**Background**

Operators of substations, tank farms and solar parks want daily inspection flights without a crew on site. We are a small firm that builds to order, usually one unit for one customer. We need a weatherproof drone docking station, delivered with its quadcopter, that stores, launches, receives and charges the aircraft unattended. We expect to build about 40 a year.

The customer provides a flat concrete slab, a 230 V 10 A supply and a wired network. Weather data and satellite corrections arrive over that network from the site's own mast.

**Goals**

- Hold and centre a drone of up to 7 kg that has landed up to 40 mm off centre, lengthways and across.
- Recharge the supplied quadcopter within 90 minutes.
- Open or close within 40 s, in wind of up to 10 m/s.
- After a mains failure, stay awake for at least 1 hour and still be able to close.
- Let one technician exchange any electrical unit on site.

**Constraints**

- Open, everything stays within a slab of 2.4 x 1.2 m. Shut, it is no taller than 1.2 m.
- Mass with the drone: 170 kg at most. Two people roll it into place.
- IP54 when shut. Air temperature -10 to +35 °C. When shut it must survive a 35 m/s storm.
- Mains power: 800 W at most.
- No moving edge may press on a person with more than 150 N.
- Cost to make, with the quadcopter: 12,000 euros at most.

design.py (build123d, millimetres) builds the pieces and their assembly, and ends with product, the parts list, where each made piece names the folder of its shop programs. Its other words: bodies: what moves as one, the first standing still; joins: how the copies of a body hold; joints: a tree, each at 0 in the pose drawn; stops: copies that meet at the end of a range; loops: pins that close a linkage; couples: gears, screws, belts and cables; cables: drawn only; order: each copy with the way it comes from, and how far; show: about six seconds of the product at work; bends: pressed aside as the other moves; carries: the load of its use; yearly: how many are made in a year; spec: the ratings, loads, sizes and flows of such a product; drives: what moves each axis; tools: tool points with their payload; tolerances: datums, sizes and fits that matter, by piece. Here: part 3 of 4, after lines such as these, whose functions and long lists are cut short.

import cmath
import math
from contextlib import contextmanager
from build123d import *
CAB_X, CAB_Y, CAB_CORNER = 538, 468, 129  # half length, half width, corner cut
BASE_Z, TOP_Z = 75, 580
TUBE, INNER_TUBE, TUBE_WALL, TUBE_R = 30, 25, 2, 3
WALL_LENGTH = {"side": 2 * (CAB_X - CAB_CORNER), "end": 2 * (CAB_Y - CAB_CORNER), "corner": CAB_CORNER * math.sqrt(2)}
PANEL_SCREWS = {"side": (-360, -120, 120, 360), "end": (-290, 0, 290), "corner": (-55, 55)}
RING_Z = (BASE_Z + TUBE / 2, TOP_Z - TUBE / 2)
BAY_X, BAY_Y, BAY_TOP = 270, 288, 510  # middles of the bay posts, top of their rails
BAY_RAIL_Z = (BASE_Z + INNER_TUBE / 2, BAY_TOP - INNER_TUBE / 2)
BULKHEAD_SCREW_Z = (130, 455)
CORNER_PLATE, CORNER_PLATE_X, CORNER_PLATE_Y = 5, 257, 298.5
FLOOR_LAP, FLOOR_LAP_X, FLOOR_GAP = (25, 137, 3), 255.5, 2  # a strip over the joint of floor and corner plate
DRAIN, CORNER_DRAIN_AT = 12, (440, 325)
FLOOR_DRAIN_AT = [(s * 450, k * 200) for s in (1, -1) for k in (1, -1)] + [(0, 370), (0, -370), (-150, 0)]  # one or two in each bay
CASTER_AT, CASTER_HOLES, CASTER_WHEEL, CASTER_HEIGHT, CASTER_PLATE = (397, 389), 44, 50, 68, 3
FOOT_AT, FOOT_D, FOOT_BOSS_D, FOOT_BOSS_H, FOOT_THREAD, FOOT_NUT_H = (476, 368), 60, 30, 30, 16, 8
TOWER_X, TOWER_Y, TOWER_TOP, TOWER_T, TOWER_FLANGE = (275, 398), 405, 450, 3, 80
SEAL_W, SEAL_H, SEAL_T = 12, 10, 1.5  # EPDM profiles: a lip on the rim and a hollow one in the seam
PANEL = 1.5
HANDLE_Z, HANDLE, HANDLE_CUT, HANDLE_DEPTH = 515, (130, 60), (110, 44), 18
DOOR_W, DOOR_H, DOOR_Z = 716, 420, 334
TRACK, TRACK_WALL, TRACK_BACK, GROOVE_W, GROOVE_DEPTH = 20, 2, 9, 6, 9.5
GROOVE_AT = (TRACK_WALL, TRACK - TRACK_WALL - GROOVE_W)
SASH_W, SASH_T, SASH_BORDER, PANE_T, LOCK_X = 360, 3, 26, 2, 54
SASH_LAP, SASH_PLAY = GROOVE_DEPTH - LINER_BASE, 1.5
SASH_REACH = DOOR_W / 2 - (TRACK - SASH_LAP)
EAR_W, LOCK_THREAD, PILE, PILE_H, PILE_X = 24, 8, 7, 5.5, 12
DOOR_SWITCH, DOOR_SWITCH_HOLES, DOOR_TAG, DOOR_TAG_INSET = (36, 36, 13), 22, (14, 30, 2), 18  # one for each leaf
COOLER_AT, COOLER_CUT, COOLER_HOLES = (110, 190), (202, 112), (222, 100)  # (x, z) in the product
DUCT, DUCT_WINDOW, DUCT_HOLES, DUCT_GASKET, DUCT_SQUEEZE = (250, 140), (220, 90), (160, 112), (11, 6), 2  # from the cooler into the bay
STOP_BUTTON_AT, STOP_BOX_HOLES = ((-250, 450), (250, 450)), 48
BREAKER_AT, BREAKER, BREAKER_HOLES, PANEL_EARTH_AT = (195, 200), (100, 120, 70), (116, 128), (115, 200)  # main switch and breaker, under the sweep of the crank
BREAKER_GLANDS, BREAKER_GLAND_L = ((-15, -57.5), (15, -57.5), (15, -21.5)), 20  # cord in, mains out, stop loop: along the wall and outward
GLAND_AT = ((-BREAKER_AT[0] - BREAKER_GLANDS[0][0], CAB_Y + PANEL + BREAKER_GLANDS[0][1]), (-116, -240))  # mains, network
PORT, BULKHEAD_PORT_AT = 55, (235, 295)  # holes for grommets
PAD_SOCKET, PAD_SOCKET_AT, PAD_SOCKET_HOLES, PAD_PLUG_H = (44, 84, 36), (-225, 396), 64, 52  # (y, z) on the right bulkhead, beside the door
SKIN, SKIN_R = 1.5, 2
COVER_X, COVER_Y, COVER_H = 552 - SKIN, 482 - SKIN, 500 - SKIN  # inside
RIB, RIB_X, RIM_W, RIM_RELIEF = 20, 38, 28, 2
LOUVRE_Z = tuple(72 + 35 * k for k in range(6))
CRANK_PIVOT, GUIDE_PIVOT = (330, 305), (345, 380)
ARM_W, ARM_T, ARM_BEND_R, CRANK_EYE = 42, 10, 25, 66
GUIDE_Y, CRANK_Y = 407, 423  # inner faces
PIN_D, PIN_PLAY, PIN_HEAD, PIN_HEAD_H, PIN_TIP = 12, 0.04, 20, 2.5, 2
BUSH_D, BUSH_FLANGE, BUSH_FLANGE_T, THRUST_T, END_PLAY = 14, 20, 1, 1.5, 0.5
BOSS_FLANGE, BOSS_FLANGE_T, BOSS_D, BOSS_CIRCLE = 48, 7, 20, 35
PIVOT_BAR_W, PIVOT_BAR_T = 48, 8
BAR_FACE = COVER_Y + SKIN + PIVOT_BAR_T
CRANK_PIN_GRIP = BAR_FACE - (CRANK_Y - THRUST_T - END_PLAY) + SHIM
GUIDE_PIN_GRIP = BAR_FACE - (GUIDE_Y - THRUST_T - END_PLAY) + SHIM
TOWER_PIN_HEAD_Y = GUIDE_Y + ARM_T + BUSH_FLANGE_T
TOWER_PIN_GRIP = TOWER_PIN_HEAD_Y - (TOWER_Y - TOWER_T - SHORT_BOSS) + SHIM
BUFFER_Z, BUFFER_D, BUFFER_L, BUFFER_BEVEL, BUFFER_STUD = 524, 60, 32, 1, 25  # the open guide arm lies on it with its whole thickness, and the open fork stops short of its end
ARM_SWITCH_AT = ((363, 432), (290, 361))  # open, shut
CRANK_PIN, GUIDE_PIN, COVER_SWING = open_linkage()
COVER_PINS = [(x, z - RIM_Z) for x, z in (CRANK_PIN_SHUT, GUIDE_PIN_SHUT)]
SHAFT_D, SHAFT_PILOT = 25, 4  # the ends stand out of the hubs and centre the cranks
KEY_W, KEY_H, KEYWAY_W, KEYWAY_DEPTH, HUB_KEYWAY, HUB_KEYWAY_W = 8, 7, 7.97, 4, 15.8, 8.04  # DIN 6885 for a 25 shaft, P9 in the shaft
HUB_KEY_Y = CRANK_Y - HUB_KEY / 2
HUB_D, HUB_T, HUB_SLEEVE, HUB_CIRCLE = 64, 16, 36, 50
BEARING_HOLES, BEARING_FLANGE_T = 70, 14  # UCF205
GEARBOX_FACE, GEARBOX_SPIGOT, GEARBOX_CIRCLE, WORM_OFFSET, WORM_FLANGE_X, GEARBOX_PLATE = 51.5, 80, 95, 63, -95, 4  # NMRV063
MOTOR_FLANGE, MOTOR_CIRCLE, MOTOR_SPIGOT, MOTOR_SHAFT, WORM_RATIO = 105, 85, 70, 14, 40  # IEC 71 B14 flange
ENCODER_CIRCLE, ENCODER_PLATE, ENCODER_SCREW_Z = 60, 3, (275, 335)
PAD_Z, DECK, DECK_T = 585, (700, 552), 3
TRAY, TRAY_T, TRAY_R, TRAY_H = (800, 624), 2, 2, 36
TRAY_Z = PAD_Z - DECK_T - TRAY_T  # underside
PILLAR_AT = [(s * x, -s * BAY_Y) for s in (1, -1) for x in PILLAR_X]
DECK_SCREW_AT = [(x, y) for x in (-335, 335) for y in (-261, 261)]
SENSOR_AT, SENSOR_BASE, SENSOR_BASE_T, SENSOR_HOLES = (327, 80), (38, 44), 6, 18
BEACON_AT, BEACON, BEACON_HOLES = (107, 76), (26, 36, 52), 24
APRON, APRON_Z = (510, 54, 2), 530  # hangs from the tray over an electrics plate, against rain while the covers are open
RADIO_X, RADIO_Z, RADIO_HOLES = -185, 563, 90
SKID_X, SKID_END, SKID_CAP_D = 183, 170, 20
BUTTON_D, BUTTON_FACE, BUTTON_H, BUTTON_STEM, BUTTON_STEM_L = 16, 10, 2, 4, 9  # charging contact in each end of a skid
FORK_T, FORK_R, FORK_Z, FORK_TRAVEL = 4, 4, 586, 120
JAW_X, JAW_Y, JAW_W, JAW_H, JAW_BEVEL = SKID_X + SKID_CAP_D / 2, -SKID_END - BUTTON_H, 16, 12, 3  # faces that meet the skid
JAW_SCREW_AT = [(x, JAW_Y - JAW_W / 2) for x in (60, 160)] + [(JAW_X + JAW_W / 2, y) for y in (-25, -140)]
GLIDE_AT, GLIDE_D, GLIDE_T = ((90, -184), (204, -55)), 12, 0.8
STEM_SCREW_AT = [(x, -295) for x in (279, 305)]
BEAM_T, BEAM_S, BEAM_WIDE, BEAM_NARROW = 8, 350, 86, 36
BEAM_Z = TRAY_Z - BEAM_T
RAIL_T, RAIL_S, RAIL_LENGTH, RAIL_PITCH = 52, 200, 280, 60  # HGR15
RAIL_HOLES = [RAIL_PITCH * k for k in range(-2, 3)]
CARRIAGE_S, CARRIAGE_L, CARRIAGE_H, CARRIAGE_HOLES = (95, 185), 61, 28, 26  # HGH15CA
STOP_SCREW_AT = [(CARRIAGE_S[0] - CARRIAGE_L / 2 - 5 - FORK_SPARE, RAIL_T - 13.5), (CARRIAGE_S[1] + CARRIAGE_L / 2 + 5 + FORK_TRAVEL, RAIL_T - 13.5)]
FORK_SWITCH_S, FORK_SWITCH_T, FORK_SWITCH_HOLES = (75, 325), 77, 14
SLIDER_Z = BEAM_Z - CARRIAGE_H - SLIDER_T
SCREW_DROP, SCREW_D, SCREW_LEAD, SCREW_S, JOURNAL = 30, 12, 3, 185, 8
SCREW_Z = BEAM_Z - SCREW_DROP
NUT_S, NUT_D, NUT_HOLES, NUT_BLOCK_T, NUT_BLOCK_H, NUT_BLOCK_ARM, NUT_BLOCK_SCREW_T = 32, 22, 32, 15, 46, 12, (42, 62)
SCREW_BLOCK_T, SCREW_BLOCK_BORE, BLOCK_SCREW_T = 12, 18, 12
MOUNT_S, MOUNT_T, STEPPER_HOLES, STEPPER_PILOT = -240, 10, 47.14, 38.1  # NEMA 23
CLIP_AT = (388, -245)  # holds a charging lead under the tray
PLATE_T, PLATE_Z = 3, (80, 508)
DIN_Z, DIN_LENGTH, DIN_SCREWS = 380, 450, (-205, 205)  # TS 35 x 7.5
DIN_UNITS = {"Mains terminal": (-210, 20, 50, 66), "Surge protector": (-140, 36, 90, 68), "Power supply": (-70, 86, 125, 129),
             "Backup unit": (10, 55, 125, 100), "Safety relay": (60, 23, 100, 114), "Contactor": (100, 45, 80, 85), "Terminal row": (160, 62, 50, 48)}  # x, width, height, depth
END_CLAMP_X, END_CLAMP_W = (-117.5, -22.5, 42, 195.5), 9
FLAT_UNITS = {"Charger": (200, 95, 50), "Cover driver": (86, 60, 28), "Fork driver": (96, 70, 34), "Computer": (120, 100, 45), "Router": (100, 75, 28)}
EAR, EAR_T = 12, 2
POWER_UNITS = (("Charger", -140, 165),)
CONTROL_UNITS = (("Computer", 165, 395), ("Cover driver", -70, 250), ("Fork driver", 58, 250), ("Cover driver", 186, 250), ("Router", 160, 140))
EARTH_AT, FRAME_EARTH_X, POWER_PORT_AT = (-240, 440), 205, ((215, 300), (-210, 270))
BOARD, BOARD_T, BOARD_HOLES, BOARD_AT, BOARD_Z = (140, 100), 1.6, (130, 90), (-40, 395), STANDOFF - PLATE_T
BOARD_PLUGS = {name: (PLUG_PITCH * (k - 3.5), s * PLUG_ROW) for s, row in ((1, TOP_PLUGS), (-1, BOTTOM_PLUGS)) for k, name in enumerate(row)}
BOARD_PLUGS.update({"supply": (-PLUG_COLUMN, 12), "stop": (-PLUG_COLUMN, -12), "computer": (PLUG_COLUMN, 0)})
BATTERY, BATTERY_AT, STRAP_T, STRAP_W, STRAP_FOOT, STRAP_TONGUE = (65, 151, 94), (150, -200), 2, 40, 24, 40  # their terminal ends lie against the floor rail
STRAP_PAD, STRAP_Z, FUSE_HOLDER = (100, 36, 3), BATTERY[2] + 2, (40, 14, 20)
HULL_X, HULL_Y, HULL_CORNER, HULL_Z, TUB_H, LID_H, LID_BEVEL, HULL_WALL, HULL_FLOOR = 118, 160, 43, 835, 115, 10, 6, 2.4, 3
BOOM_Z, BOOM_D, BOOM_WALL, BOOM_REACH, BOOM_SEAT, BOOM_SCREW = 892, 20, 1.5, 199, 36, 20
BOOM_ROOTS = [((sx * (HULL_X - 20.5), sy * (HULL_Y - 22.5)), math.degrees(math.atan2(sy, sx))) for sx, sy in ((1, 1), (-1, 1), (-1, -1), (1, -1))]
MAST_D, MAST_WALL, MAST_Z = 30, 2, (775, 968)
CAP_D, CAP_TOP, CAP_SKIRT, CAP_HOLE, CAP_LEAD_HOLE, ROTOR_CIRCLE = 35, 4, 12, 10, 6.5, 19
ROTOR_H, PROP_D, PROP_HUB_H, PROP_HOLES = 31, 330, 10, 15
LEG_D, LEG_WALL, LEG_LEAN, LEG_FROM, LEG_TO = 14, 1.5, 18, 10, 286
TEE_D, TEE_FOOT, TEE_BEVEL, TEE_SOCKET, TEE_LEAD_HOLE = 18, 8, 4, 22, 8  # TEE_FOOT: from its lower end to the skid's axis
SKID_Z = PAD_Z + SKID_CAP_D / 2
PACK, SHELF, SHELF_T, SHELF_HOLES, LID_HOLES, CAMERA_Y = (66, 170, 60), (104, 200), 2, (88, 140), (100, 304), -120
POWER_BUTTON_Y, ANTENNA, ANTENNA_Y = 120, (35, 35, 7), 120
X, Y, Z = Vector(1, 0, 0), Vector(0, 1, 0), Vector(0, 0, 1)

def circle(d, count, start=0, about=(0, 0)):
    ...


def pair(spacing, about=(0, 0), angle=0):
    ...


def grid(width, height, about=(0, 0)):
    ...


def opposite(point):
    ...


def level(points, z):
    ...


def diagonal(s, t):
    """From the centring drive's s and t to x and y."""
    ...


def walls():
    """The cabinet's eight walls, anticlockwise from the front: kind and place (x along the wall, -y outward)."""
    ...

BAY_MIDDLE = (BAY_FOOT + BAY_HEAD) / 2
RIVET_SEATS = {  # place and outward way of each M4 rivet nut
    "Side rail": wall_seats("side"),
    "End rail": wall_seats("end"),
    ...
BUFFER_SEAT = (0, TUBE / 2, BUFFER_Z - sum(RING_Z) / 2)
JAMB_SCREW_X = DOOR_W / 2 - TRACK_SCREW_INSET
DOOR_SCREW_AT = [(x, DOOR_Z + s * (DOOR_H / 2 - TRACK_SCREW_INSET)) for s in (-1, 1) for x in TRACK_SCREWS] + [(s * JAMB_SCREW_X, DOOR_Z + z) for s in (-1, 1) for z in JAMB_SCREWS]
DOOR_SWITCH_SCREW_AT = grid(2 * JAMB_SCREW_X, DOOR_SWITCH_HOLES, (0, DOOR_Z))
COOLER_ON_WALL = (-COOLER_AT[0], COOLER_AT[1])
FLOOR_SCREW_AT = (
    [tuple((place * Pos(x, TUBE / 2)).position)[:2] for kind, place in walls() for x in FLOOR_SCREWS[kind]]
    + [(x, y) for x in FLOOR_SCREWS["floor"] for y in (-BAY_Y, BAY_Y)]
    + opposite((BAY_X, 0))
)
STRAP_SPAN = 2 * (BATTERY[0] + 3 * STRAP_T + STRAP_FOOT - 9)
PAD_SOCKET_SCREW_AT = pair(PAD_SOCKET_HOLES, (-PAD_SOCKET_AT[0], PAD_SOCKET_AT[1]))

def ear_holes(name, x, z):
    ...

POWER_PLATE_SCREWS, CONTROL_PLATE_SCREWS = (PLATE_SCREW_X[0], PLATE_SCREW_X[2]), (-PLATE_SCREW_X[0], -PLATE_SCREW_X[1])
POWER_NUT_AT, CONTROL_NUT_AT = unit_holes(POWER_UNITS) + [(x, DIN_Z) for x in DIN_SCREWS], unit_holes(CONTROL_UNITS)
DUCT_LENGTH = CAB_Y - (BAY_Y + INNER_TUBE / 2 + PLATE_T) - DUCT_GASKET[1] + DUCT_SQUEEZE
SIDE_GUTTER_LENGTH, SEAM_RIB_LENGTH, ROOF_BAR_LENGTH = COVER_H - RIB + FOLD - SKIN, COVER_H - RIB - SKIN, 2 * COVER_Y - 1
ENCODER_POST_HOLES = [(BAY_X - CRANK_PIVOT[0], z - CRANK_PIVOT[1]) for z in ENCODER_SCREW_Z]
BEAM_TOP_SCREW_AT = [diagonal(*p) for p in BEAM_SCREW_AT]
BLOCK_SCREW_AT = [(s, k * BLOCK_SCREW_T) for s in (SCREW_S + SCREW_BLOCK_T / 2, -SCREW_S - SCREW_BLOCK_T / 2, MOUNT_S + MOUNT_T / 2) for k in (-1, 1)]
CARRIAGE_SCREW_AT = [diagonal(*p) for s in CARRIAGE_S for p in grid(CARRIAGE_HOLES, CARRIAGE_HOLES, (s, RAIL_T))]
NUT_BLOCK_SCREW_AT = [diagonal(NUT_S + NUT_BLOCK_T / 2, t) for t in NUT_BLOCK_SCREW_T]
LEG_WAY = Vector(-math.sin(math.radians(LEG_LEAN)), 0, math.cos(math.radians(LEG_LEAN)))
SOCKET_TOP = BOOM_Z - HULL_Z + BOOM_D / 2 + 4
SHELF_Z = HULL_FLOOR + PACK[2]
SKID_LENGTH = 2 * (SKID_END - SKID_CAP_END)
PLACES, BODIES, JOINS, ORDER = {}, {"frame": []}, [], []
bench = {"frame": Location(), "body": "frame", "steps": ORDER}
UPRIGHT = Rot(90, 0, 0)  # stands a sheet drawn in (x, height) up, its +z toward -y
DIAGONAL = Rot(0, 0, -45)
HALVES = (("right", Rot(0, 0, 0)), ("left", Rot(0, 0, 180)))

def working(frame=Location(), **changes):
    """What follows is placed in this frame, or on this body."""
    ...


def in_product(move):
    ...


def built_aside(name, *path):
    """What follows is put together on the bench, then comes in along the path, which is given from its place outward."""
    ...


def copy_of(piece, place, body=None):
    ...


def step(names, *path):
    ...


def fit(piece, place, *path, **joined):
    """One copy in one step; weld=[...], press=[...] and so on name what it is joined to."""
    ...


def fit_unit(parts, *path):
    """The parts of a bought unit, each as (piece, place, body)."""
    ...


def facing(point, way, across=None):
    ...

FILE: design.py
def screws(piece, points, way, *path):
    """Screws, nuts and washers, which come from that way; the path is for those that must be brought round something."""
    length = float(piece.rpartition("x")[2]) if "screw" in piece else 10
    return step([copy_of(piece, facing(p, way)) for p in points], *(path or [way * (length + 8)]))


def swung(pivot, angle):
    """A turn about Y through (x, z); positive opens the right cover."""
    return Pos(pivot[0], 0, pivot[1]) * Rot(0, angle, 0) * Pos(-pivot[0], 0, -pivot[1])


COVER_OPEN = Pos(CRANK_PIN[0], 0, CRANK_PIN[1]) * Rot(0, COVER_SWING, 0) * Pos(-COVER_PINS[0][0], 0, -COVER_PINS[0][1])
KEYS_AT = 90  # the keyways look up while the covers are open

# ---------------------------------------------------------------- welded frame
# Screws that have no lock nut take medium thread locker wherever they run in metal.
# The holes for the M4 rivet nuts are drilled after welding, through one template for each sheet.
sills, corner_plates = [], {}
for k, (kind, wall) in enumerate(walls()):
    piece = {"side": "Side sill", "end": "End sill", "corner": "Corner rail"}[kind]
    sills.append(fit(piece, wall * Pos(0, TUBE / 2, RING_Z[0]), Z * 60, weld=sills[-1:] + sills[:k == 7]))
floor_rails = [fit("Floor rail", turn * Pos(0, -BAY_Y, BAY_RAIL_Z[0]), Z * 60, weld=[sills[2], sills[6]]) for _, turn in HALVES]
cross_rails = [fit("Cross rail", turn * Pos(BAY_X, 0, BAY_RAIL_Z[0]) * Rot(0, 0, 90), Z * 60, weld=floor_rails) for _, turn in HALVES]
for k, (_, turn) in enumerate(HALVES):
    with working(turn):
        end = 2 + 4 * k
        for s, piece in ((1, "Plain tower"), (-1, "Switch tower")):
            lying = Pos(0, 0, BASE_Z - CORNER_PLATE) if s > 0 else Pos(0, 0, BASE_Z) * Rot(180, 0, 0)
            corner = corner_plates[k, s] = fit("Corner plate", lying, -Z * 40, weld=[sills[end], sills[end + s], sills[(end + 2 * s) % 8], floor_rails[(k + (s > 0)) % 2]])
            fit("Floor lap", Pos(FLOOR_LAP_X, s * (BAY_Y + INNER_TUBE / 2 + CAB_Y - TUBE) / 2, BASE_Z), Z * 60, weld=[corner])
            fit("Foot boss", Pos(FOOT_AT[0], s * FOOT_AT[1], BASE_Z - CORNER_PLATE - FOOT_BOSS_H), -Z * 40, weld=[corner])
            with built_aside(f"tower {k} {s}", Z * 420):
                channel = fit(piece, Pos(CRANK_PIVOT[0], TOWER_Y if s > 0 else TOWER_T - TOWER_Y, CRANK_PIVOT[1]) * UPRIGHT, weld=[corner])
                for x, z in circle(BOSS_CIRCLE, 3, 90, GUIDE_PIVOT):
                    fit("Clinch stud M5x18", facing((x, s * TOWER_Y, z), -s * Y), s * Y * 25, press=[channel])
        fit("Gearbox plate", Pos(CRANK_PIVOT[0], GEARBOX_FACE + GEARBOX_PLATE, CRANK_PIVOT[1]) * UPRIGHT, Z * 400, weld=[cross_rails[k], sills[end]])
bay_posts = {(k, s): fit("Bay post", turn * Pos(BAY_X, s * BAY_Y, BAY_MIDDLE), Z * 400, weld=[floor_rails[(k + (s > 0)) % 2]]) for k, (_, turn) in enumerate(HALVES) for s in (-1, 1)}
for k, (_, turn) in enumerate(HALVES):
    fit("Pad rail", turn * Pos(0, -BAY_Y, BAY_RAIL_Z[1]), Z * 60, weld=[bay_posts[k, -1], bay_posts[1 - k, 1]])
posts = {}
for k, (kind, wall) in enumerate(walls()):
    if kind != "corner":
        posts[k] = [fit("Post", wall * Pos(s * (WALL_LENGTH[kind] - TUBE) / 2, TUBE / 2, sum(RING_Z) / 2), Z * 460, weld=[sills[k]]) for s in (-1, 1)]
top_rails = []
for k, (kind, wall) in enumerate(walls()):
    top_rails.append(fit(f"{kind.capitalize()} rail", wall * Pos(0, TUBE / 2, RING_Z[1]), Z * 60, weld=top_rails[-1:] + top_rails[:k == 7] + posts.get(k, [])))
for piece, seats_of_one in RIVET_SEATS.items():  # set after coating
    for k, place in enumerate(PLACES[piece], 1):
        with working(place):
            for at, way in seats_of_one:
                fit("Rivet nut M4", facing(at, way), way * 15, crimp=[f"{piece}-{k}"])
for post in posts[0] + posts[4]:
    with working(PLACES["Post"][int(post.partition("-")[2]) - 1]):
        fit("Rivet nut M10", facing(BUFFER_SEAT, Y), Y * 25, crimp=[post])

# ---------------------------------------------------------------- floor, casters, feet
# The station is lifted by a low pallet truck under its floor rails, rolled on its casters, levelled, and anchored through its feet.
with working(Pos(0, 0, BASE_Z - PANEL)), built_aside("floor", -Z * 60):
    floor = fit("Floor", Location())
    for at in pair(STRAP_SPAN, BATTERY_AT):
        fit("Clinch stud M4x12", Pos(*at), -Z * 25, press=[floor])
    for at in FLOOR_DRAIN_AT:
        fit("Drain plug", Pos(*at), -Z * 20, press=[floor])
screws("Button screw M4x12", level(FLOOR_SCREW_AT, BASE_Z - PANEL), -Z)
for at in GLAND_AT:
    fit("Gland", facing((*at, BASE_Z - PANEL), -Z), -Z * 40)
    fit("Gland nut", Pos(*at, BASE_Z), Z * 30)
for k, (_, turn) in enumerate(HALVES):
    for s in (1, -1):
        fit("Drain plug", turn * Pos(CORNER_DRAIN_AT[0], s * CORNER_DRAIN_AT[1], BASE_Z - CORNER_PLATE), -Z * 20, press=[corner_plates[k, s]])
        with working(turn * Pos(CASTER_AT[0], s * CASTER_AT[1], BASE_Z - CORNER_PLATE)):
            fit_unit([("Caster fork", Location(), None), ("Caster wheel", Pos(-16, 0, CASTER_WHEEL / 2 - CASTER_HEIGHT) * UPRIGHT, None)], -Z * 80)
            screws("Cap screw M5x8", level(grid(CASTER_HOLES, CASTER_HOLES), -CASTER_PLATE), -Z)
        with working(turn * Pos(FOOT_AT[0], s * FOOT_AT[1], 0)):
            with built_aside(f"foot {len(PLACES['Caster fork'])}", -Z * 80):
                fit("Foot", Location())
                fit("Thin nut M16", Pos(0, 0, BASE_Z - CORNER_PLATE - FOOT_BOSS_H - FOOT_NUT_H), Z * 50)
with working(Pos(*BATTERY_AT, BASE_Z)):
    for s in (1, -1):
        fit("Battery", Pos(s * BATTERY[0] / 2, 0, 0), Z * 600)
    with built_aside("battery strap", Z * 600):
        strap = fit("Battery strap", Location())
        fit("Strap pad", Pos(0, 0, STRAP_Z - STRAP_PAD[2]), -Z * 120, glue=[strap])
        fit("Battery fuse", Pos(0, 0, STRAP_Z + STRAP_T), Z * 30, glue=[strap])
    screws("Lock nut M4", level(pair(STRAP_SPAN), STRAP_T), Z)
screws("Earth screw M5x12", [(-FRAME_EARTH_X, BAY_Y, BAY_TOP - TUBE_WALL)], -Z, -Z * 45, Y * 300)
screws("Lock nut M5", [(-FRAME_EARTH_X, BAY_Y, BAY_TOP)], Z)
for at in PILLAR_AT:
    fit("Pillar", Pos(*at, BAY_TOP), Z * 100)
    screws("Cap screw M5x12", [(*at, BAY_TOP - TUBE_WALL)], -Z, -Z * 45, Y * math.copysign(300, at[1]))


# ---------------------------------------------------------------- cover drives
def fit_flange_bearing(seat, body, **more):
    with working(seat):
        fit_unit([("Bearing housing", Location(), None), ("Bearing ring", Rot(0, 0, KEYS_AT), body)], Z * 95, Y * 400)
        bench["steps"][-1].update(more)
        screws("Cap screw M10x30", level(grid(BEARING_HOLES, BEARING_HOLES), BEARING_FLANGE_T), Z, Z * 75, Y * 400)
        screws("Lock nut M10", level(grid(BEARING_HOLES, BEARING_HOLES), -TOWER_T), -Z)


hubs = {}
for half, turn in HALVES:
    crank, worm = f"{half} crank", f"{half} worm"
    with working(turn):
        with working(Pos(BAY_X - INNER_TUBE / 2, 0, 0) * Rot(0, 0, -90) * UPRIGHT):
            with built_aside(f"{half} bulkhead", Z * 8, X * 1000):
                fit("Bulkhead", Location())
                for s in (1, -1):
                    fit("Bulkhead grommet", Pos(s * BULKHEAD_PORT_AT[0], BULKHEAD_PORT_AT[1]), Z * 30)
            screws("Button screw M4x12", [(s * BAY_Y, z, PANEL) for s in (-1, 1) for z in BULKHEAD_SCREW_Z], Z)
            if half == "right":
                at = Pos(-PAD_SOCKET_AT[0], PAD_SOCKET_AT[1], PANEL)
                fit_unit([("Pad socket", at, None), ("Pad plug", at, None)], Z * 60)
                screws("Button screw M4x8", level(PAD_SOCKET_SCREW_AT, 0), -Z)
    with working(turn * Pos(CRANK_PIVOT[0], 0, CRANK_PIVOT[1]) * UPRIGHT):  # z runs along the shaft, toward -y
        fit_flange_bearing(Pos(0, 0, TOWER_Y - TOWER_T) * Rot(0, 180, 0), crank)
        worm_axis = facing((0, WORM_OFFSET, 0), X, Y)
        fit_unit([("Gearbox", Location(), None), ("Worm wheel", Rot(0, 0, KEYS_AT), crank), ("Worm", worm_axis, worm)], Z * 8, X * 400)
        screws("Cap screw M8x16", level(circle(GEARBOX_CIRCLE, 4, 45), -GEARBOX_FACE - GEARBOX_PLATE), -Z)
        with working(Pos(0, 0, BAY_Y - INNER_TUBE / 2 - ENCODER_PLATE)):
            with built_aside(f"{half} encoder", -Z * 20, X * 400):
                fit("Encoder plate", Location())
                fit_unit([("Encoder", Rot(180, 0, 0), None), ("Encoder ring", Rot(180, 0, 0) * Rot(0, 0, -KEYS_AT), crank)], -Z * 60)
                screws("Cap screw M3x8", level(circle(ENCODER_CIRCLE, 3), ENCODER_PLATE), Z)
            screws("Washer M4", level(ENCODER_POST_HOLES, 0), -Z)
            screws("Button screw M4x12", level(ENCODER_POST_HOLES, -0.8), -Z)
        with working(body=crank):
            key_seat = SHAFT_D / 2 - KEYWAY_DEPTH
            with built_aside(f"{half} shaft", -Z * 950):
                shaft = fit("Cross shaft", facing((0, 0, 0), Y, -Z))
                gear_key = fit("Gear key", facing((0, key_seat, 0), Y, Z), Y * 30, press=[shaft])
        too_far = in_product(Z * 170)  # the shaft goes in too far, takes its second bearing, and comes back
        fit_flange_bearing(Pos(0, 0, TOWER_T - TOWER_Y), crank, aside={shaft: too_far, gear_key: too_far})
        with working(body=crank):
            screws("Set screw M6x6", [(0, SHAFT_D / 2 + 6, z) for z in (TOWER_Y - TOWER_T - 31.5, 31.5 + TOWER_T - TOWER_Y, BAY_Y - INNER_TUBE / 2 - ENCODER_PLATE - 35)], Y)
            for s in (1, -1):
                fit("Hub key", facing((0, key_seat, s * HUB_KEY_Y), Y, Z), s * Z * 120)
                with working(facing((0, 0, s * CRANK_Y), -s * Z, Y)):
                    hubs[half, -s] = fit("Crank hub", Location(), -Z * 120)
                    screws("Set screw M6x16", [(key_seat + KEY_H + 16, 0, HUB_T / 2 + 1)], X)
        with working(Pos(WORM_FLANGE_X, 0, 0) * worm_axis):
            fit_unit([("Gear motor", Location(), None), ("Gear motor shaft", Location(), worm)], -Z * 45, X * 400)
            screws("Cap screw M6x20", level(circle(MOTOR_CIRCLE, 4, 45), -10), -Z, -Z * 215, X * 400)

# ---------------------------------------------------------------- electrics
POWER_PLATE = Pos(0, BAY_Y + INNER_TUBE / 2, 0) * UPRIGHT
CONTROL_PLATE = Rot(0, 0, 180) * POWER_PLATE


def fit_electrics_plate(piece, nuts):
    sheet = fit(piece, Location())
    for at in nuts:
        fit("Clinch nut M4", facing((*at, -PLATE_T), -Z), -Z * 15, press=[sheet])
    return sheet


def fit_flat_units(units):
    for name, x, z in units:
        fit(name, Pos(x, z), Z * 80)
        screws("Cap screw M4x8", level(ear_holes(name, x, z), EAR_T), Z)


with working(POWER_PLATE):
    with built_aside("power plate", -Z * 60, Y * 32, -Z * 400):
        fit_electrics_plate("Power plate", POWER_NUT_AT)
        for at in POWER_PORT_AT:
            fit("Plate grommet", Pos(*at, -PLATE_T), Z * 30)
        din_rail = fit("DIN rail", Pos(0, DIN_Z), Z * 40)
        screws("Cap screw M4x8", [(x, DIN_Z, 1) for x in DIN_SCREWS], Z)
        for x in END_CLAMP_X:
            fit("End clamp", Pos(x, DIN_Z), X * (DIN_LENGTH / 2 + 60 - x), clamp=[din_rail])
        for name, (x, *_) in DIN_UNITS.items():
            fit(name, Pos(x, DIN_Z), Z * 40, snap=[din_rail])
        fit_flat_units(POWER_UNITS)
        screws("Earth screw M5x12", [(*EARTH_AT, 0)], Z)
        screws("Lock nut M5", [(*EARTH_AT, -PLATE_T)], -Z)
        with working(Pos(*COOLER_AT, -PLATE_T) * Rot(180, 0, 0)), built_aside("duct", Z * 40):
            first = fit("Duct half", Location())
            fit("Duct half", Rot(0, 0, 180), -Y * 160, weld=[first])
        screws("Button screw M4x12", level(grid(*DUCT_HOLES, COOLER_AT), -PLATE_T - SKIN), -Z, -Z * (DUCT_LENGTH + 20))
        screws("Lock nut M4", level(grid(*DUCT_HOLES, COOLER_AT), 0), Z)
    screws("Button screw M4x12", [(x, z, -PLATE_T) for x in POWER_PLATE_SCREWS for z in BAY_RAIL_Z], -Z, -Z * 20, Y * 24, -Z * 400)
with working(CONTROL_PLATE):
    with built_aside("control plate", -Z * 60, Y * 32, -Z * 400):
        sheet = fit_electrics_plate("Control plate", CONTROL_NUT_AT)
        for at in grid(*BOARD_HOLES, BOARD_AT):
            fit("Standoff M3x12", Pos(*at, -PLATE_T), -Z * 20, press=[sheet])
        fit_flat_units(CONTROL_UNITS)
        fit("Controller board", Pos(*BOARD_AT, BOARD_Z), Z * 40)
        screws("Cap screw M3x6", level(grid(*BOARD_HOLES, BOARD_AT), BOARD_Z + BOARD_T), Z)
    screws("Button screw M4x12", [(x, z, -PLATE_T) for x in CONTROL_PLATE_SCREWS for z in BAY_RAIL_Z], -Z)


# ---------------------------------------------------------------- arms
def fit_bush(arm, at, face, s):
    """A flanged bush, pressed into an arm from the outside."""
    fit("Bush", facing((at[0], s * (face + ARM_T + BUSH_FLANGE_T), at[1]), -s * Y), s * Y * 30, press=[arm])

def fit_pin(piece, at, head, grip, s):
    fit(piece, facing((at[0], s * (head + PIN_HEAD_H), at[1]), -s * Y), s * Y * (grip + 90))


def fit_clip(at, flank, s):
    fit("Shim", facing((at[0], s * flank, at[1]), s * Y), -s * Y * 40)
    fit("E-clip", facing((at[0], s * (flank - 0.05), at[1]), -s * Y, -Z), Z * 40)


def fit_thrust_washer(at, face, s, *path):
    fit("Thrust washer", facing((at[0], s * (face - END_PLAY), at[1]), -s * Y), *path)


def standing(pivot, face, s):
    return Pos(pivot[0], face + ARM_T if s > 0 else -face, pivot[1]) * UPRIGHT


for half, turn in HALVES:
    with working(turn):
        for x, z in ARM_SWITCH_AT:
            fit("Arm switch", facing((x, TOWER_T - TOWER_Y, z), Y, X), Y * 30)
        for s in (1, -1):
            fit("Buffer", facing((CAB_X - CAB_CORNER - TUBE / 2, s * (CAB_Y - TUBE), BUFFER_Z), -s * Y), -s * Y * 40)
            with working(facing((GUIDE_PIVOT[0], s * (TOWER_Y - TOWER_T), GUIDE_PIVOT[1]), -s * Y, s * X)):
                fit("Short boss", Location(), Z * 60)
                screws("Lock nut M5", level(circle(BOSS_CIRCLE, 3, 90), BOSS_FLANGE_T), Z, Z * 55, Y * 300)
            fit_thrust_washer(GUIDE_PIVOT, GUIDE_Y, s, s * Y * 100)
            with working(body=f"{half} guide {'ab'[s < 0]}"), built_aside(f"{half} guide arm {s}", Z * 400):
                arm = fit("Guide arm", standing(GUIDE_PIVOT, GUIDE_Y, s))
                for at in (GUIDE_PIVOT, GUIDE_PIN):
                    fit_bush(arm, at, GUIDE_Y, s)
            fit_pin("Tower pin", GUIDE_PIVOT, TOWER_PIN_HEAD_Y, TOWER_PIN_GRIP, s)
            fit_clip(GUIDE_PIVOT, TOWER_PIN_HEAD_Y - TOWER_PIN_GRIP, s)
            with working(body=f"{half} crank"):
                with built_aside(f"{half} crank {s}", s * Y * 4.5, Z * 420):
                    arm = fit("Crank", standing(CRANK_PIVOT, CRANK_Y, s))
                    fit_bush(arm, CRANK_PIN, CRANK_Y, s)
                for x, z in pair(HUB_CIRCLE, CRANK_PIVOT):
                    fit("Dowel 8x24", facing((x, s * (CRANK_Y + ARM_T), z), -s * Y), s * Y * 60, press=[arm, hubs[half, s]])
                screws("Cap screw M6x20", [(x, s * (CRANK_Y + ARM_T), z) for x, z in circle(HUB_CIRCLE, 4, 45, CRANK_PIVOT)], s * Y)

# ---------------------------------------------------------------- pad
FORKS = (("near fork", Rot(0, 0, 0)), ("far fork", Rot(0, 0, 180)))


def on_screw(s, way=1):
    return DIAGONAL * facing((s, 0, SCREW_Z), way * X, way * Y)


# For work on the electrics the pad is unplugged through the door and lifted off by its four screws: every unit, plug and fuse then faces the open bay.
with built_aside("pad", Z * 200):
    fit("Beam", DIAGONAL * Pos(0, 0, BEAM_Z))
    for body, turn in FORKS:
        with working(turn * DIAGONAL * Pos(0, 0, BEAM_Z)):
            fit("Rail", Pos(RAIL_S, RAIL_T) * Rot(180, 0, 0), -Z * 40)
            screws("Cap screw M4x16", [(RAIL_S + s, RAIL_T, -9.7) for s in RAIL_HOLES], -Z)
            with working(body=body):
                for s in CARRIAGE_S:
                    fit("Carriage", Pos(s, RAIL_T) * Rot(180, 0, 0), X * (BEAM_S + CARRIAGE_L - s))
            screws("Cap screw M6x8", level(STOP_SCREW_AT, 0), -Z)
    with working(DIAGONAL * Pos(0, 0, BEAM_Z)):
        for s in FORK_SWITCH_S:
            fit("Fork switch", Pos(s, FORK_SWITCH_T, -12), -Z * 30)
            screws("Cap screw M3x18", level(pair(FORK_SWITCH_HOLES, (s, FORK_SWITCH_T)), -12), -Z)
    with built_aside("lead screw", -Z * 80):
        lead_screw = fit_unit([("Lead screw", on_screw(0), "lead screw"), ("Lead nut", on_screw(NUT_S), "near fork"), ("Lead nut", on_screw(-NUT_S, -1), "far fork")])[0]
        for way, (body, _) in zip((1, -1), FORKS):
            with working(on_screw(way * NUT_S, way), body=body):
                fit("Nut block", Location(), Z * 220)
                screws("Washer M4", level(pair(NUT_HOLES, angle=90), NUT_BLOCK_T), Z)
                screws("Cap screw M4x25", level(pair(NUT_HOLES, angle=90), NUT_BLOCK_T + 0.8), Z)
            with working(on_screw(way * SCREW_S, way)):
                inner, outer = fit_unit([("Bearing inner", Location(), "lead screw"), ("Bearing outer", Location(), None)], Z * 50)
                JOINS.append([inner, lead_screw, "glue"])  # retaining compound, which sets with the blocks screwed down: neither bearing is preloaded
                fit("Screw block", Pos(0, 0, SCREW_BLOCK_T) * Rot(0, 180, 0), Z * 60, press=[outer])
        with working(on_screw(MOUNT_S)):
            with working(body="lead screw"):
                coupling = fit("Coupling", Pos(0, 0, 8), -Z * 40, clamp=[lead_screw])
            with built_aside("stepper", -Z * 60):
                fit("Motor mount", Location())
                rotor = fit_unit([("Stepper", Location(), None), ("Stepper rotor", Location(), "lead screw")], -Z * 40)[1]
                screws("Cap screw M4x12", level(grid(STEPPER_HOLES, STEPPER_HOLES), -5), -Z)
            JOINS.append([coupling, rotor, "clamp"])
    screws("Countersunk screw M4x16", [(*diagonal(*p), TRAY_Z) for p in BLOCK_SCREW_AT], Z)
    for body, turn in FORKS:
        with working(turn, body=body):
            fit("Slider", Pos(0, 0, SLIDER_Z), Vector(1, 1, 0) * 45, -Z * 60)
            screws("Cap screw M4x14", level(CARRIAGE_SCREW_AT, SLIDER_Z), -Z)
            screws("Cap screw M5x20", level(NUT_BLOCK_SCREW_AT, SLIDER_Z - NUT_BLOCK_ARM), -Z)
    tray = fit("Tray", Pos(0, 0, TRAY_Z), Z * 80)
    for at in opposite(CLIP_AT):
        fit("Cable clip", Pos(*at, TRAY_Z), -Z * 60, glue=[tray])
    fit("Deck", Pos(0, 0, PAD_Z - DECK_T), Z * 30)
    screws("Countersunk screw M4x12", level(BEAM_TOP_SCREW_AT + DECK_SCREW_AT, PAD_Z), Z)
    screws("Lock nut M4", level(DECK_SCREW_AT, TRAY_Z), -Z)
    for at in opposite(SENSOR_AT) + opposite(BEACON_AT):
        fit("Small cable bush", Pos(*at, TRAY_Z), -Z * 70, press=[tray])
    fit("Large cable bush", facing((RADIO_X, TRAY[1] / 2 - TRAY_T, RADIO_Z), Y), -Y * 10, -Z * 60, press=[tray])
    for _, turn in HALVES:
        with working(turn):
            fit("Apron", Pos(0, TRAY[1] / 2 - TRAY_T, APRON_Z) * UPRIGHT, -Z * 60, glue=[tray])
        with working(turn * Pos(*SENSOR_AT, PAD_Z)):
            fit("Sensor base", Location(), Z * 30)
            fit("Skid sensor", Pos(0, 0, SENSOR_BASE_T), Z * 30)
            screws("Cap screw M3x16", level(pair(SENSOR_HOLES, angle=90), TRAY_Z - PAD_Z), -Z)
        with working(turn * Pos(*BEACON_AT, PAD_Z)):
            post = fit("Beacon post", Location(), Z * 70)
            fit("Beacon", Pos(0, 0, BEACON[2] - 5), Z * 20, glue=[post])
            screws("Tapping screw 2.9x13", level(pair(BEACON_HOLES, angle=90), TRAY_Z - PAD_Z), -Z)
    for body, turn in FORKS:
        with working(turn, body=body):
            with built_aside(body, -Y * 360):
                fork = fit("Fork", Pos(0, 0, FORK_Z))
                fit("Jaw", Pos(0, 0, FORK_Z + FORK_T), Z * 30)
                screws("Countersunk screw M4x12", level(JAW_SCREW_AT, FORK_Z), -Z)
                for at in GLIDE_AT:
                    fit("Glide", Pos(*at, FORK_Z - GLIDE_T), -Z * 80, glue=[fork])
                fit("Contact", facing((SKID_X, JAW_Y, SKID_Z), -Y, X), -Y * 60)
            screws("Cap screw M5x12", level(STEM_SCREW_AT, SLIDER_Z - FORK_T), -Z)
    fit("Radio", Pos(RADIO_X, TRAY[1] / 2, RADIO_Z), Y * 50)
    screws("Button screw M4x8", [(x, TRAY[1] / 2 - TRAY_T, z) for x, z in pair(RADIO_HOLES, (RADIO_X, RADIO_Z))], -Y)
screws("Button screw M5x12", level(PILLAR_AT, TRAY_Z + TRAY_T), Z)

# ---------------------------------------------------------------- panels and door
# Each wall comes off alone: an end one for the drive and its hand crank, the front or rear one to take out an electrics plate.
# The sealant in the joints of panels, floor and duct isn't drawn
def fit_door_profile(piece, lining, place, way):
    with built_aside(f"{piece} {len(PLACES.get(piece, ()))}".lower(), way), working(place):
        profile = fit(piece, Location())
        for groove in GROOVE_AT:
            fit(lining, Pos(0, 0, groove + GROOVE_W / 2), Y * 20, glue=[profile])


for k, (kind, wall) in enumerate(walls()):
    with working(wall * UPRIGHT):
        if k == 0:
            with built_aside("front wall", Z * 80):
                fit("Front panel", Location())
                fit_door_profile("Door sill", "Track liner", Pos(0, DOOR_Z - (DOOR_H - TRACK) / 2, PANEL), Z * 40)
                for s in (1, -1):
                    fit_door_profile("Door jamb", "Jamb liner", Pos(s * (DOOR_W - TRACK) / 2, DOOR_Z, PANEL) * Rot(0, 0, 90 * s), Z * 40)
                leaves = []
                for s, leaf, groove in ((-1, "left leaf", GROOVE_AT[0]), (1, "right leaf", GROOVE_AT[1])):
                    with working(body=leaf), built_aside(leaf, Y * (DOOR_H + 100)):
                        lying = Pos(s * (SASH_REACH - SASH_W), DOOR_Z - SASH_PLAY / 2, PANEL + groove + (GROOVE_W - SASH_T) / 2) * Rot(0, 0, 90 - 90 * s)
                        with working(lying):
                            leaf_frame = fit("Lock sash" if s > 0 else "Keeper sash", Location())
                            if s > 0:
                                fit("Door lock", Pos(LOCK_X, 0, SASH_T), Z * 30)
                                screws("Thin nut M8x1", [(LOCK_X, 0, 0)], -Z)
                            glass = fit("Lock pane" if s > 0 else "Plain pane", Pos(0, 0, -PANE_T), -Z * 20, glue=[leaf_frame])  # foam tape all round
                            if s > 0:
                                fit("Pile strip", Pos(PILE_X + PILE / 2, 0, -PANE_T - PILE_H), -Z * 20, glue=[glass])
                    leaves.append((s, leaf, lying, glass))
                fit_door_profile("Door track", "Track liner", Pos(0, DOOR_Z + (DOOR_H - TRACK) / 2, PANEL) * Rot(0, 0, 180), Y * 80)
                screws("Button screw M4x8", level(DOOR_SCREW_AT, 0), -Z)
                for s, leaf, lying, glass in leaves:
                    with working(lying, body=leaf):
                        fit("Door tag", Pos(SASH_W - DOOR_TAG_INSET, 0, -PANE_T - DOOR_TAG[2]), -Z * 40, glue=[glass])
                    fit("Door switch", Pos(s * JAMB_SCREW_X, DOOR_Z) * Rot(0, 0, 90 - 90 * s), -Z * 30)
                screws("Button screw M4x20", level(DOOR_SWITCH_SCREW_AT, -DOOR_SWITCH[2]), -Z)
        elif k == 4:
            with built_aside("rear wall", Z * 120):
                panel = fit("Rear panel", Location())
                fit("Cooler", Pos(*COOLER_ON_WALL, PANEL), Z * 80)
                fit("Breaker", Pos(*BREAKER_AT, PANEL), Z * 90)
                screws("Earth screw M5x12", [(*PANEL_EARTH_AT, PANEL)], Z)
                screws("Lock nut M5", [(*PANEL_EARTH_AT, 0)], -Z)
                for at in STOP_BUTTON_AT:
                    fit("Large cable bush", Pos(*at), -Z * 20, press=[panel])
                    fit_unit([("Stop box", Pos(*at, PANEL), None), ("Stop button", Pos(*at, PANEL), None)], Z * 80)
                screws("Button screw M4x8", level(grid(*COOLER_HOLES, COOLER_ON_WALL) + grid(*BREAKER_HOLES, BREAKER_AT) + [p for at in STOP_BUTTON_AT for p in pair(STOP_BOX_HOLES, at)], 0), -Z)
                fit("Duct gasket", Pos(*COOLER_ON_WALL, -DUCT_GASKET[1]), -Z * 80, glue=[panel])
        else:
            panel = fit(f"{kind.capitalize()} panel", Location(), Z * 60)
            if kind == "corner":
                fit("Handle", Pos(0, HANDLE_Z, PANEL), Z * 40, snap=[panel])  # for rolling the station, not for lifting it
        screws("Button screw M4x12", [(x, z, PANEL) for x in PANEL_SCREWS[kind] for z in RING_Z], Z)
fit("Rim seal", Pos(0, 0, TOP_Z), Z * 8, glue=top_rails)
CORD_END_Y, PLUG_D = 445, (40, 20)  # both cords lie on the floor under the rear
for piece, (x, _), d in zip(("Mains plug", "Network plug"), GLAND_AT, PLUG_D):
    fit(piece, facing((x, CORD_END_Y, d / 2), Y), Y * 200)

# ---------------------------------------------------------------- covers
# Each cover is stood shut on spacers on the top rail before its bosses are tightened: that takes up the errors of frame and arms.
ACROSS_SEAM = Plane.YZ.location
for half, turn in HALVES:
    with working(turn, body=f"{half} cover"):
        with working(COVER_OPEN), built_aside(f"{half} cover", Z * 620):
            wall = fit(f"{half.capitalize()} cover wall", Location())
            roof = fit("Cover roof", Location(), Z * 140, weld=[wall])  # TIG, outside corner seams, ground flush
            if half == "right":  # spot-welded through their laps, and sealed
                fit("Roof gutter", Pos(0, 0, COVER_H), -X * 60, weld=[roof])
                for s in (1, -1):
                    fit("Side gutter", facing((0, s * COVER_Y, SKIN + SIDE_GUTTER_LENGTH / 2), s * Y, X), -X * 60, weld=[wall])
            else:  # the bar is stitched, the ribs are spot-welded
                ribs = [fit("Roof bar", Pos(RIB_X + RIB / 2, 0, COVER_H - RIB / 2), -X * 80, weld=[roof])]
                ribs += [fit("Seam rib", facing((RIB_X, s * COVER_Y, SKIN + SEAM_RIB_LENGTH / 2), s * Y, X), -X * 70, weld=[wall]) for s in (1, -1)]
                fit("Seam seal", Pos(RIB_X - SEAL_W, 0, 0) * ACROSS_SEAM, -X * 70, glue=ribs)
            fit("Filter mat", facing((COVER_X, 0, sum(LOUVRE_Z) / len(LOUVRE_Z)), -X, Y), -X * 600, glue=[wall])
            for s in (1, -1):
                middle = Pos(COVER_PINS[0][0], BAR_FACE if s > 0 else PIVOT_BAR_T - BAR_FACE, (COVER_PINS[0][1] + COVER_PINS[1][1]) / 2)
                fit("Pivot bar", middle * UPRIGHT, s * Y * 30)
                for (x, z), piece in zip(COVER_PINS, ("Short boss", "Long boss")):
                    with working(facing((x, s * COVER_Y, z), -s * Y, s * X)):
                        fit(piece, Location(), Z * 80)
                        screws("Cap screw M5x16", level(circle(BOSS_CIRCLE, 3, 90), BOSS_FLANGE_T), Z, Z * 80, -s * X * 200)
        for s in (1, -1):
            for piece, at, face, grip in (("Crank pin", CRANK_PIN, CRANK_Y, CRANK_PIN_GRIP), ("Guide pin", GUIDE_PIN, GUIDE_Y, GUIDE_PIN_GRIP)):
                fit_pin(piece, at, BAR_FACE, grip, s)
                fit_thrust_washer(at, face, s, -s * Y * 40)
                fit_clip(at, BAR_FACE - grip, s)

# ---------------------------------------------------------------- drone
ROTORS = [(x + BOOM_REACH * math.cos(math.radians(a)), y + BOOM_REACH * math.sin(math.radians(a))) for (x, y), a in BOOM_ROOTS]
MOTOR_Z = MAST_Z[1] + CAP_TOP
with working(body="drone"), built_aside("drone", Z * 300):
    with working(Pos(0, 0, HULL_Z)):
        tub = fit("Tub", Location())
        for p in level(grid(*LID_HOLES), TUB_H) + level(grid(*SHELF_HOLES), SHELF_Z):
            fit("Insert", Pos(p), Z * 80, press=[tub])  # melted in
        fit("Power button", facing((0, POWER_BUTTON_Y, 0), -Z), -Z * 30)
        screws("Thin nut M8x1", [(0, POWER_BUTTON_Y, HULL_FLOOR)], Z, Z * 130)
    for k, ((x, y), angle) in enumerate(BOOM_ROOTS):
        with working(Pos(x, y) * Rot(0, 0, angle)):
            with built_aside(f"boom {k + 1}", X * 70):
                boom = fit("Boom", facing((-BOOM_SEAT, 0, BOOM_Z), X, Z))
                with working(Pos(BOOM_REACH, 0)):
                    mast = fit("Mast", Pos(0, 0, MAST_Z[0]), X * 50, weld=[boom])
                    fit("Mast plug", Pos(0, 0, MAST_Z[0]), -Z * 30, press=[mast])
                    with built_aside(f"motor {k + 1}", Z * 40):
                        fit("Motor cap", Pos(0, 0, MOTOR_Z) * Rot(180, 0, 0))
                        fit_unit([("Rotor stator", Pos(0, 0, MOTOR_Z), None), ("Rotor bell", Pos(0, 0, MOTOR_Z) * Rot(0, 0, 90), f"rotor {k + 1}")], Z * 40)
                        screws("Button screw M3x8", level(circle(ROTOR_CIRCLE, 4), MAST_Z[1]), -Z)
                    screws("Cap screw M3x40", [(0, CAP_D / 2, MAST_Z[1] - CAP_SKIRT / 2)], Y)  # works in shear
                    screws("Lock nut M3", [(0, -CAP_D / 2, MAST_Z[1] - CAP_SKIRT / 2)], -Y)
                    with working(Pos(0, 0, MOTOR_Z + ROTOR_H) * Rot(0, 0, 90), body=f"rotor {k + 1}"):
                        fit(("Left propeller", "Right propeller")[k % 2], Location(), Z * 30)
                        screws("Cap screw M3x14", level(pair(PROP_HOLES), PROP_HUB_H), Z)
            JOINS.append([boom, tub, "glue"])
            screws("Tapping screw 3.5x32", [(-BOOM_SCREW, 0, HULL_Z + SOCKET_TOP)], Z)
    for half, turn in HALVES:
        with working(turn * facing((SKID_X, 0, SKID_Z), Y, LEG_WAY)), built_aside(f"{half} skid", -X * 70):
            tee = fit("Skid tee", facing((-TEE_FOOT, 0, 0), X, Z))
            skid = fit("Skid", Pos(0, 0, -SKID_LENGTH / 2), Z * 220, glue=[tee])
            JOINS.append([fit("Leg", facing((LEG_FROM, 0, 0), X), X * 40, glue=[tee]), tub, "glue"])
            for s in (1, -1):
                cap = fit("Skid cap", facing((0, 0, s * SKID_END), -s * Z), s * Z * 30, glue=[skid])
                fit("Contact button", facing((0, 0, s * (SKID_END + BUTTON_H)), -s * Z), s * Z * 30, glue=[cap])
    with working(Pos(0, 0, HULL_Z)):
        fit("Camera", Pos(0, CAMERA_Y, HULL_FLOOR), Z * 130, glue=[tub])
        fit("Flight battery", Pos(0, 0, HULL_FLOOR), Z * 130)
        with built_aside("avionics", Z * 80):
            shelf = fit("Shelf", Pos(0, 0, SHELF_Z))
            for piece, y in (("Speed controller", 0), ("Flight controller", -64), ("Satellite receiver", 66)):
                fit(piece, Pos(0, y, SHELF_Z + SHELF_T), Z * 30, glue=[shelf])  # foam tape
        screws("Button screw M3x6", level(grid(*SHELF_HOLES), SHELF_Z + SHELF_T), Z)
        with built_aside("lid", Z * 40):
            lid = fit("Lid", Pos(0, 0, TUB_H))
            for s in (1, -1):
                fit("Antenna", Pos(0, s * ANTENNA_Y, TUB_H + LID_H - HULL_WALL - ANTENNA[2]), -Z * 30, glue=[lid])
        screws("Button screw M3x8", level(grid(*LID_HOLES), TUB_H + LID_H - LID_BEVEL), Z)


# ================================================================ cables
# Ties, ducts, end plugs and the service loops at the plates and the rear wall aren't drawn
CABLES = []
BLACK, GREY, RED, EARTH = "black rubber", "grey rubber", "red rubber", "#7fb520 rubber"


def waypoints(d, start, moves, turn=Location()):
    """Points and directions along straight runs, with bends of over three diameters. A move is a point, or one coordinate as "x120"."""
    corners = [Vector(start)]
    for move in moves:
        corners.append(Vector([float(move[1:]) if axis == move[0] else v for axis, v in zip("xyz", corners[-1])]) if isinstance(move, str) else Vector(move))
    ways = [(b - a).normalized() for a, b in zip(corners, corners[1:])]
    points = [(corners[0], ways[0])]
    for corner, before, after in zip(corners[1:], ways, ways[1:]):
        reach = 3.3 * d * math.tan(math.radians(before.get_angle(after) / 2))
        points += [(corner - before * reach, before), (corner + after * reach, after)]
    points.append((corners[-1], ways[-1]))
    points = [p for p, q in zip(points, [None] + points) if not q or (p[0] - q[0]).length > 0.5]
    return [[[round(v, 2) for v in (turn * Pos(at)).position], [round(v, 4) for v in (turn * Pos(way)).position - turn.position]] for at, way in points]


def cable(d, finish, start, *moves, on="frame"):
    CABLES.append({"d": d, "finish": finish, "through": [[on, *point] for point in waypoints(d, start, moves)]})


def seen(place, *points):
    return [tuple((place * Pos(p)).position) for p in points]


def terminal(name, side, dx, y):
    """A terminal in the top (1) or bottom (-1) of a unit on the DIN rail."""
    x, _, height, _ = DIN_UNITS[name]
    return x + dx, y, DIN_Z + side * height / 2


def link(d, finish, start, z, end):
    """Leaves a terminal upright, crosses at the height z, and enters the other upright."""
    turns = [f"{axis}{b}" for axis, a, b in zip("xy", start, end) if a != b]
    cable(d, finish, start, f"z{z}", *turns, end)


def socket(index, side, x):
    """A socket in the top (1) or bottom (-1) of a unit on the control plate."""
    name, _, z = CONTROL_UNITS[index]
    return x, SOCKET_Y, z + side * FLAT_UNITS[name][1] / 2


def header(name):
    u, v = BOARD_PLUGS[name]
    return seen(CONTROL_PLATE, (BOARD_AT[0] + u, BOARD_AT[1] + v, BOARD_Z + BOARD_T))[0]


COMPUTER, RIGHT_DRIVER, FORK_DRIVER, LEFT_DRIVER = range(4)
SOCKET_Y, UNDER_PAD, OVER, UNDER = -288, 492, 1, -1
WORM_Z = CRANK_PIVOT[1] + WORM_OFFSET

# 230 V, three cores throughout: cord, main switch, breaker, terminals, surge protector, then the supply and, through the contactor, the charger.
# No terminal lies outside the bay, and what enters it climbs from a drip loop.
CORD_IN, MAINS_OUT, SWITCH_OUT = [(-BREAKER_AT[0] - x, CAB_Y + PANEL + z, BREAKER_AT[1] - BREAKER[1] / 2) for x, z in BREAKER_GLANDS]
(STOP_PORT_X, STOP_PORT_Z), (_, MAINS_PORT_Z) = POWER_PORT_AT
CHARGER_X, CHARGER_Z = POWER_UNITS[0][1:]
CHARGER_TOP, CHARGER_END = CHARGER_Z + FLAT_UNITS["Charger"][1] / 2, CHARGER_X + FLAT_UNITS["Charger"][0] / 2
cable(8, BLACK, (GLAND_AT[0][0], CORD_END_Y, PLUG_D[0] / 2), f"y{GLAND_AT[0][1]}", CORD_IN)
cable(6, GREY, MAINS_OUT, "z115", "y340", f"z{MAINS_PORT_Z}", "y260", terminal("Mains terminal", UNDER, 0, 260))
cable(3, EARTH, terminal("Mains terminal", OVER, 5, BAY_Y), "z470", "y265", f"z{BAY_TOP + 8}", f"y{BAY_Y - 2.5}")
cable(3, EARTH, terminal("Mains terminal", UNDER, 7, 280), f"z{MAINS_PORT_Z + 8}", "y352", f"z{PANEL_EARTH_AT[1]}", f"x{-PANEL_EARTH_AT[0]}", f"y{CAB_Y + PANEL - 12}")
cable(3, EARTH, terminal("Mains terminal", OVER, -6, 270), f"z{EARTH_AT[1]}", f"x{EARTH_AT[0]}", "y295.5")
link(6, GREY, terminal("Mains terminal", OVER, 0, 262), 448, terminal("Surge protector", OVER, -10, 262))
link(6, GREY, terminal("Surge protector", UNDER, 10, 272), 294, terminal("Power supply", UNDER, -20, 272))
link(6, GREY, terminal("Surge protector", OVER, 0, 262), 478, terminal("Contactor", OVER, -15, 262))
link(6, GREY, terminal("Contactor", UNDER, -15, 262), 262, (CHARGER_END - 20, 262, CHARGER_TOP))

# 24 V: supply, backup unit and its batteries, fused terminals. The 20 A rail is a pair of single 4 mm2 cores.
for finish, k in ((RED, 0), (BLACK, 1)):
    link(4.5, finish, terminal("Power supply", OVER, 30, 240 + 8 * k), 466, terminal("Backup unit", OVER, -8, 240 + 8 * k))
    link(4.5, finish, terminal("Backup unit", OVER, 15, 290 - 8 * k), 466, terminal("Terminal row", OVER, -20, 290 - 8 * k))
link(7, GREY, terminal("Terminal row", OVER, -5, 274), 448, terminal("Contactor", OVER, 12, 274))
link(4, GREY, terminal("Terminal row", UNDER, -25, 282), 305, terminal("Safety relay", UNDER, 6, 282))
link(4, GREY, terminal("Safety relay", OVER, 0, 250), 450, terminal("Contactor", OVER, 0, 250))
POSTS = [(BATTERY_AT[0] + s * BATTERY[0] / 2 + x, BATTERY_AT[1] - 62, BASE_Z + BATTERY[2] + 6) for s in (-1, 1) for x in (-20, 20)]
for finish, dx, z, post in ((RED, -10, 225, POSTS[0]), (BLACK, 10, 238, POSTS[3])):
    cable(4.5, finish, terminal("Backup unit", UNDER, dx, 240), f"z{z}", f"y{post[1]}", f"x{post[0]}", post)
for post in POSTS[1:3]:
    link(4.5, BLACK, post, 212, (post[0], BATTERY_AT[1], BASE_Z + STRAP_Z + STRAP_T + FUSE_HOLDER[2]))
cable(6, GREY, (197, CAB_Y + PANEL - 55, 226), "y222", "z285", "x155", "z470", "x-55", terminal("Power supply", OVER, 15, 222))  # the cooler never drains the batteries

# stop circuit: the main switch's contacts, both stop buttons and both door switches
(far_stop, stop_z), (near_stop, _) = STOP_BUTTON_AT
DOOR_SWITCH_Y, DOOR_SWITCH_Z = DOOR_SWITCH[2] / 2 - CAB_Y, DOOR_Z - DOOR_SWITCH[1] / 2
cable(4, GREY, SWITCH_OUT, "z120", f"x{far_stop - 2}", f"z{stop_z}", f"y{CAB_Y + PANEL}")
cable(4, GREY, (far_stop + 2, CAB_Y + PANEL, stop_z), "y450", f"x{near_stop - 2}", f"y{CAB_Y + PANEL}")
cable(4, GREY, (near_stop + 2, CAB_Y + PANEL, stop_z), "y450", "z200", "y340", f"z{STOP_PORT_Z}", f"x{STOP_PORT_X}", "y235", "x58", terminal("Safety relay", UNDER, -2, 235))
link(4, GREY, (-JAMB_SCREW_X, DOOR_SWITCH_Y, DOOR_SWITCH_Z), 118, (JAMB_SCREW_X, DOOR_SWITCH_Y, DOOR_SWITCH_Z))
cable(4, GREY, (JAMB_SCREW_X - 12, DOOR_SWITCH_Y, DOOR_SWITCH_Z), "z130", "x245", "y243", "z280", "x66", terminal("Safety relay", UNDER, 6, 243))
cable(3, GREY, header("stop"), "y-190", "z455", "x60", "y232", terminal("Safety relay", OVER, 0, 232))

# logic and network
cable(4, GREY, terminal("Terminal row", OVER, 10, 276), "z470", "y-230", f"x{header('supply')[0]}", f"z{header('supply')[2]}", header("supply"))
cable(5, GREY, terminal("Terminal row", OVER, 25, 276), "z480", "y-120", "x-130", f"y{SOCKET_Y}", socket(COMPUTER, OVER, -130))
cable(4, GREY, header("computer"), "y-270", "x-105")
for x, d in ((-204, 4), (-128.5, 5)):  # the router's supply and its Ethernet
    cable(d, GREY, (x, -261.5, 360), "y-243", "z160", "y-278.5")
cable(6, BLACK, (GLAND_AT[1][0], CORD_END_Y, PLUG_D[1] / 2), f"y{GLAND_AT[1][1]}", "z125", "y-278.5")

# drivers, motors and brakes
cable(7, GREY, terminal("Contactor", UNDER, 9, 250), "z305", f"y{SOCKET_Y}", socket(RIGHT_DRIVER, OVER, 109))
link(6, GREY, socket(RIGHT_DRIVER, UNDER, 40), 192, socket(FORK_DRIVER, UNDER, -20))
link(6, GREY, socket(FORK_DRIVER, UNDER, -95), 192, socket(LEFT_DRIVER, UNDER, -160))
cable(4, GREY, header("drivers"), "y-260", "z300", f"y{SOCKET_Y}", socket(RIGHT_DRIVER, OVER, header("drivers")[0]))
link(4, GREY, socket(RIGHT_DRIVER, OVER, 35), 305, socket(FORK_DRIVER, OVER, -20))
link(4, GREY, socket(FORK_DRIVER, OVER, -95), 305, socket(LEFT_DRIVER, OVER, -150))
cable(7, BLACK, (100, 0, WORM_Z + 40), "z435", "y-150", "z312", f"y{SOCKET_Y}", socket(RIGHT_DRIVER, OVER, 100))
cable(7, BLACK, (-100, 0, WORM_Z + 40), "z435", "y-150", "z312", "x-175", f"y{SOCKET_Y}", socket(LEFT_DRIVER, OVER, -175))
for half, x in (("right", 70), ("left", -70)):
    cable(3, BLACK, header(f"{half} brake"), "y-60", f"x{x}", "y0", f"z{WORM_Z + 28}")

# encoders and arm switches, through the grommets in the bulkheads
SWITCH_TAIL, ENCODER_PLUG = TOWER_T - TOWER_Y + 30.5, (CRANK_PIVOT[0], INNER_TUBE / 2 + ENCODER_PLATE + 11 - BAY_Y, CRANK_PIVOT[1] - 46)
(open_x, open_z), (shut_x, shut_z) = ARM_SWITCH_AT
OUTSIDE_BAY = {
    "open": [(280, -243, 290), (280, -243, open_z), (open_x, -243, open_z), (open_x, SWITCH_TAIL, open_z)],
    "shut": [(shut_x, -227, 290), (shut_x, -227, shut_z), (shut_x, SWITCH_TAIL, shut_z)],
    "encoder": [(280, -233, 281), (280, -233, 235), (ENCODER_PLUG[0], -233, 235), (*ENCODER_PLUG[:2], 235), ENCODER_PLUG],
}
for (name, beyond), (lane_y, lane_x) in zip(OUTSIDE_BAY.items(), ((-198, -224), (-214, -238), (-206, -231))):
    _, y, z = beyond[0]
    cable(4, BLACK, header(f"right {name}"), f"y{y}", f"z{z}", *beyond)
    cable(4, BLACK, header(f"left {name}"), f"y{lane_y}", f"z{z}", f"x{lane_x}", f"y{-y}", *seen(HALVES[1][1], *beyond))

# The pad's ten leads pass through one plug: each enters its socket from the side, and leaves the plug at the top.
PAD_LEADS = ("radio", "stepper", "right skid", "left skid", "right beacon", "left beacon", "forks clamped", "forks open", "near fork", "far fork")

PAD_LANE = {name: PAD_SOCKET_AT[0] + 8 * (k - 4.5) for k, name in enumerate(PAD_LEADS)}
PAD_SOCKET_BACK = BAY_X - INNER_TUBE / 2 - PANEL


def to_socket(name, d, finish, start, *moves):
    cable(d, finish, start, *moves, (PAD_SOCKET_BACK - PAD_SOCKET[0], PAD_LANE[name], PAD_SOCKET_AT[1]))


def on_plug(name):
    return PAD_SOCKET_BACK - PAD_SOCKET[0] / 2, PAD_LANE[name], PAD_SOCKET_AT[1] + PAD_SOCKET[2] / 2 + PAD_PLUG_H


def from_plug(name, d, finish, at, *moves):
    cable(d, finish, on_plug(name), f"z{UNDER_PAD}", f"x{at[0]}", f"y{at[1]}", *moves)


to_socket("radio", 5, GREY, socket(COMPUTER, OVER, RADIO_X), "z470", f"y{PAD_LANE['radio']}", "x150", f"z{PAD_SOCKET_AT[1]}")
from_plug("radio", 5, GREY, (RADIO_X, 268), f"z{RADIO_Z}", f"y{TRAY[1] / 2}")
to_socket("stepper", 6, BLACK, socket(FORK_DRIVER, OVER, -60), "z322", f"y{PAD_LANE['stepper'] + 6}", (150, PAD_LANE["stepper"], 322), f"z{PAD_SOCKET_AT[1]}")
from_plug("stepper", 6, BLACK, diagonal(MOUNT_S - 60, 0), f"z{SCREW_Z - 28.2}")
for name in PAD_LEADS[2:8]:
    to_socket(name, 4 if "skid" in name else 3, BLACK, header(name), f"y{PAD_LANE[name]}", f"z{PAD_SOCKET_AT[1]}")
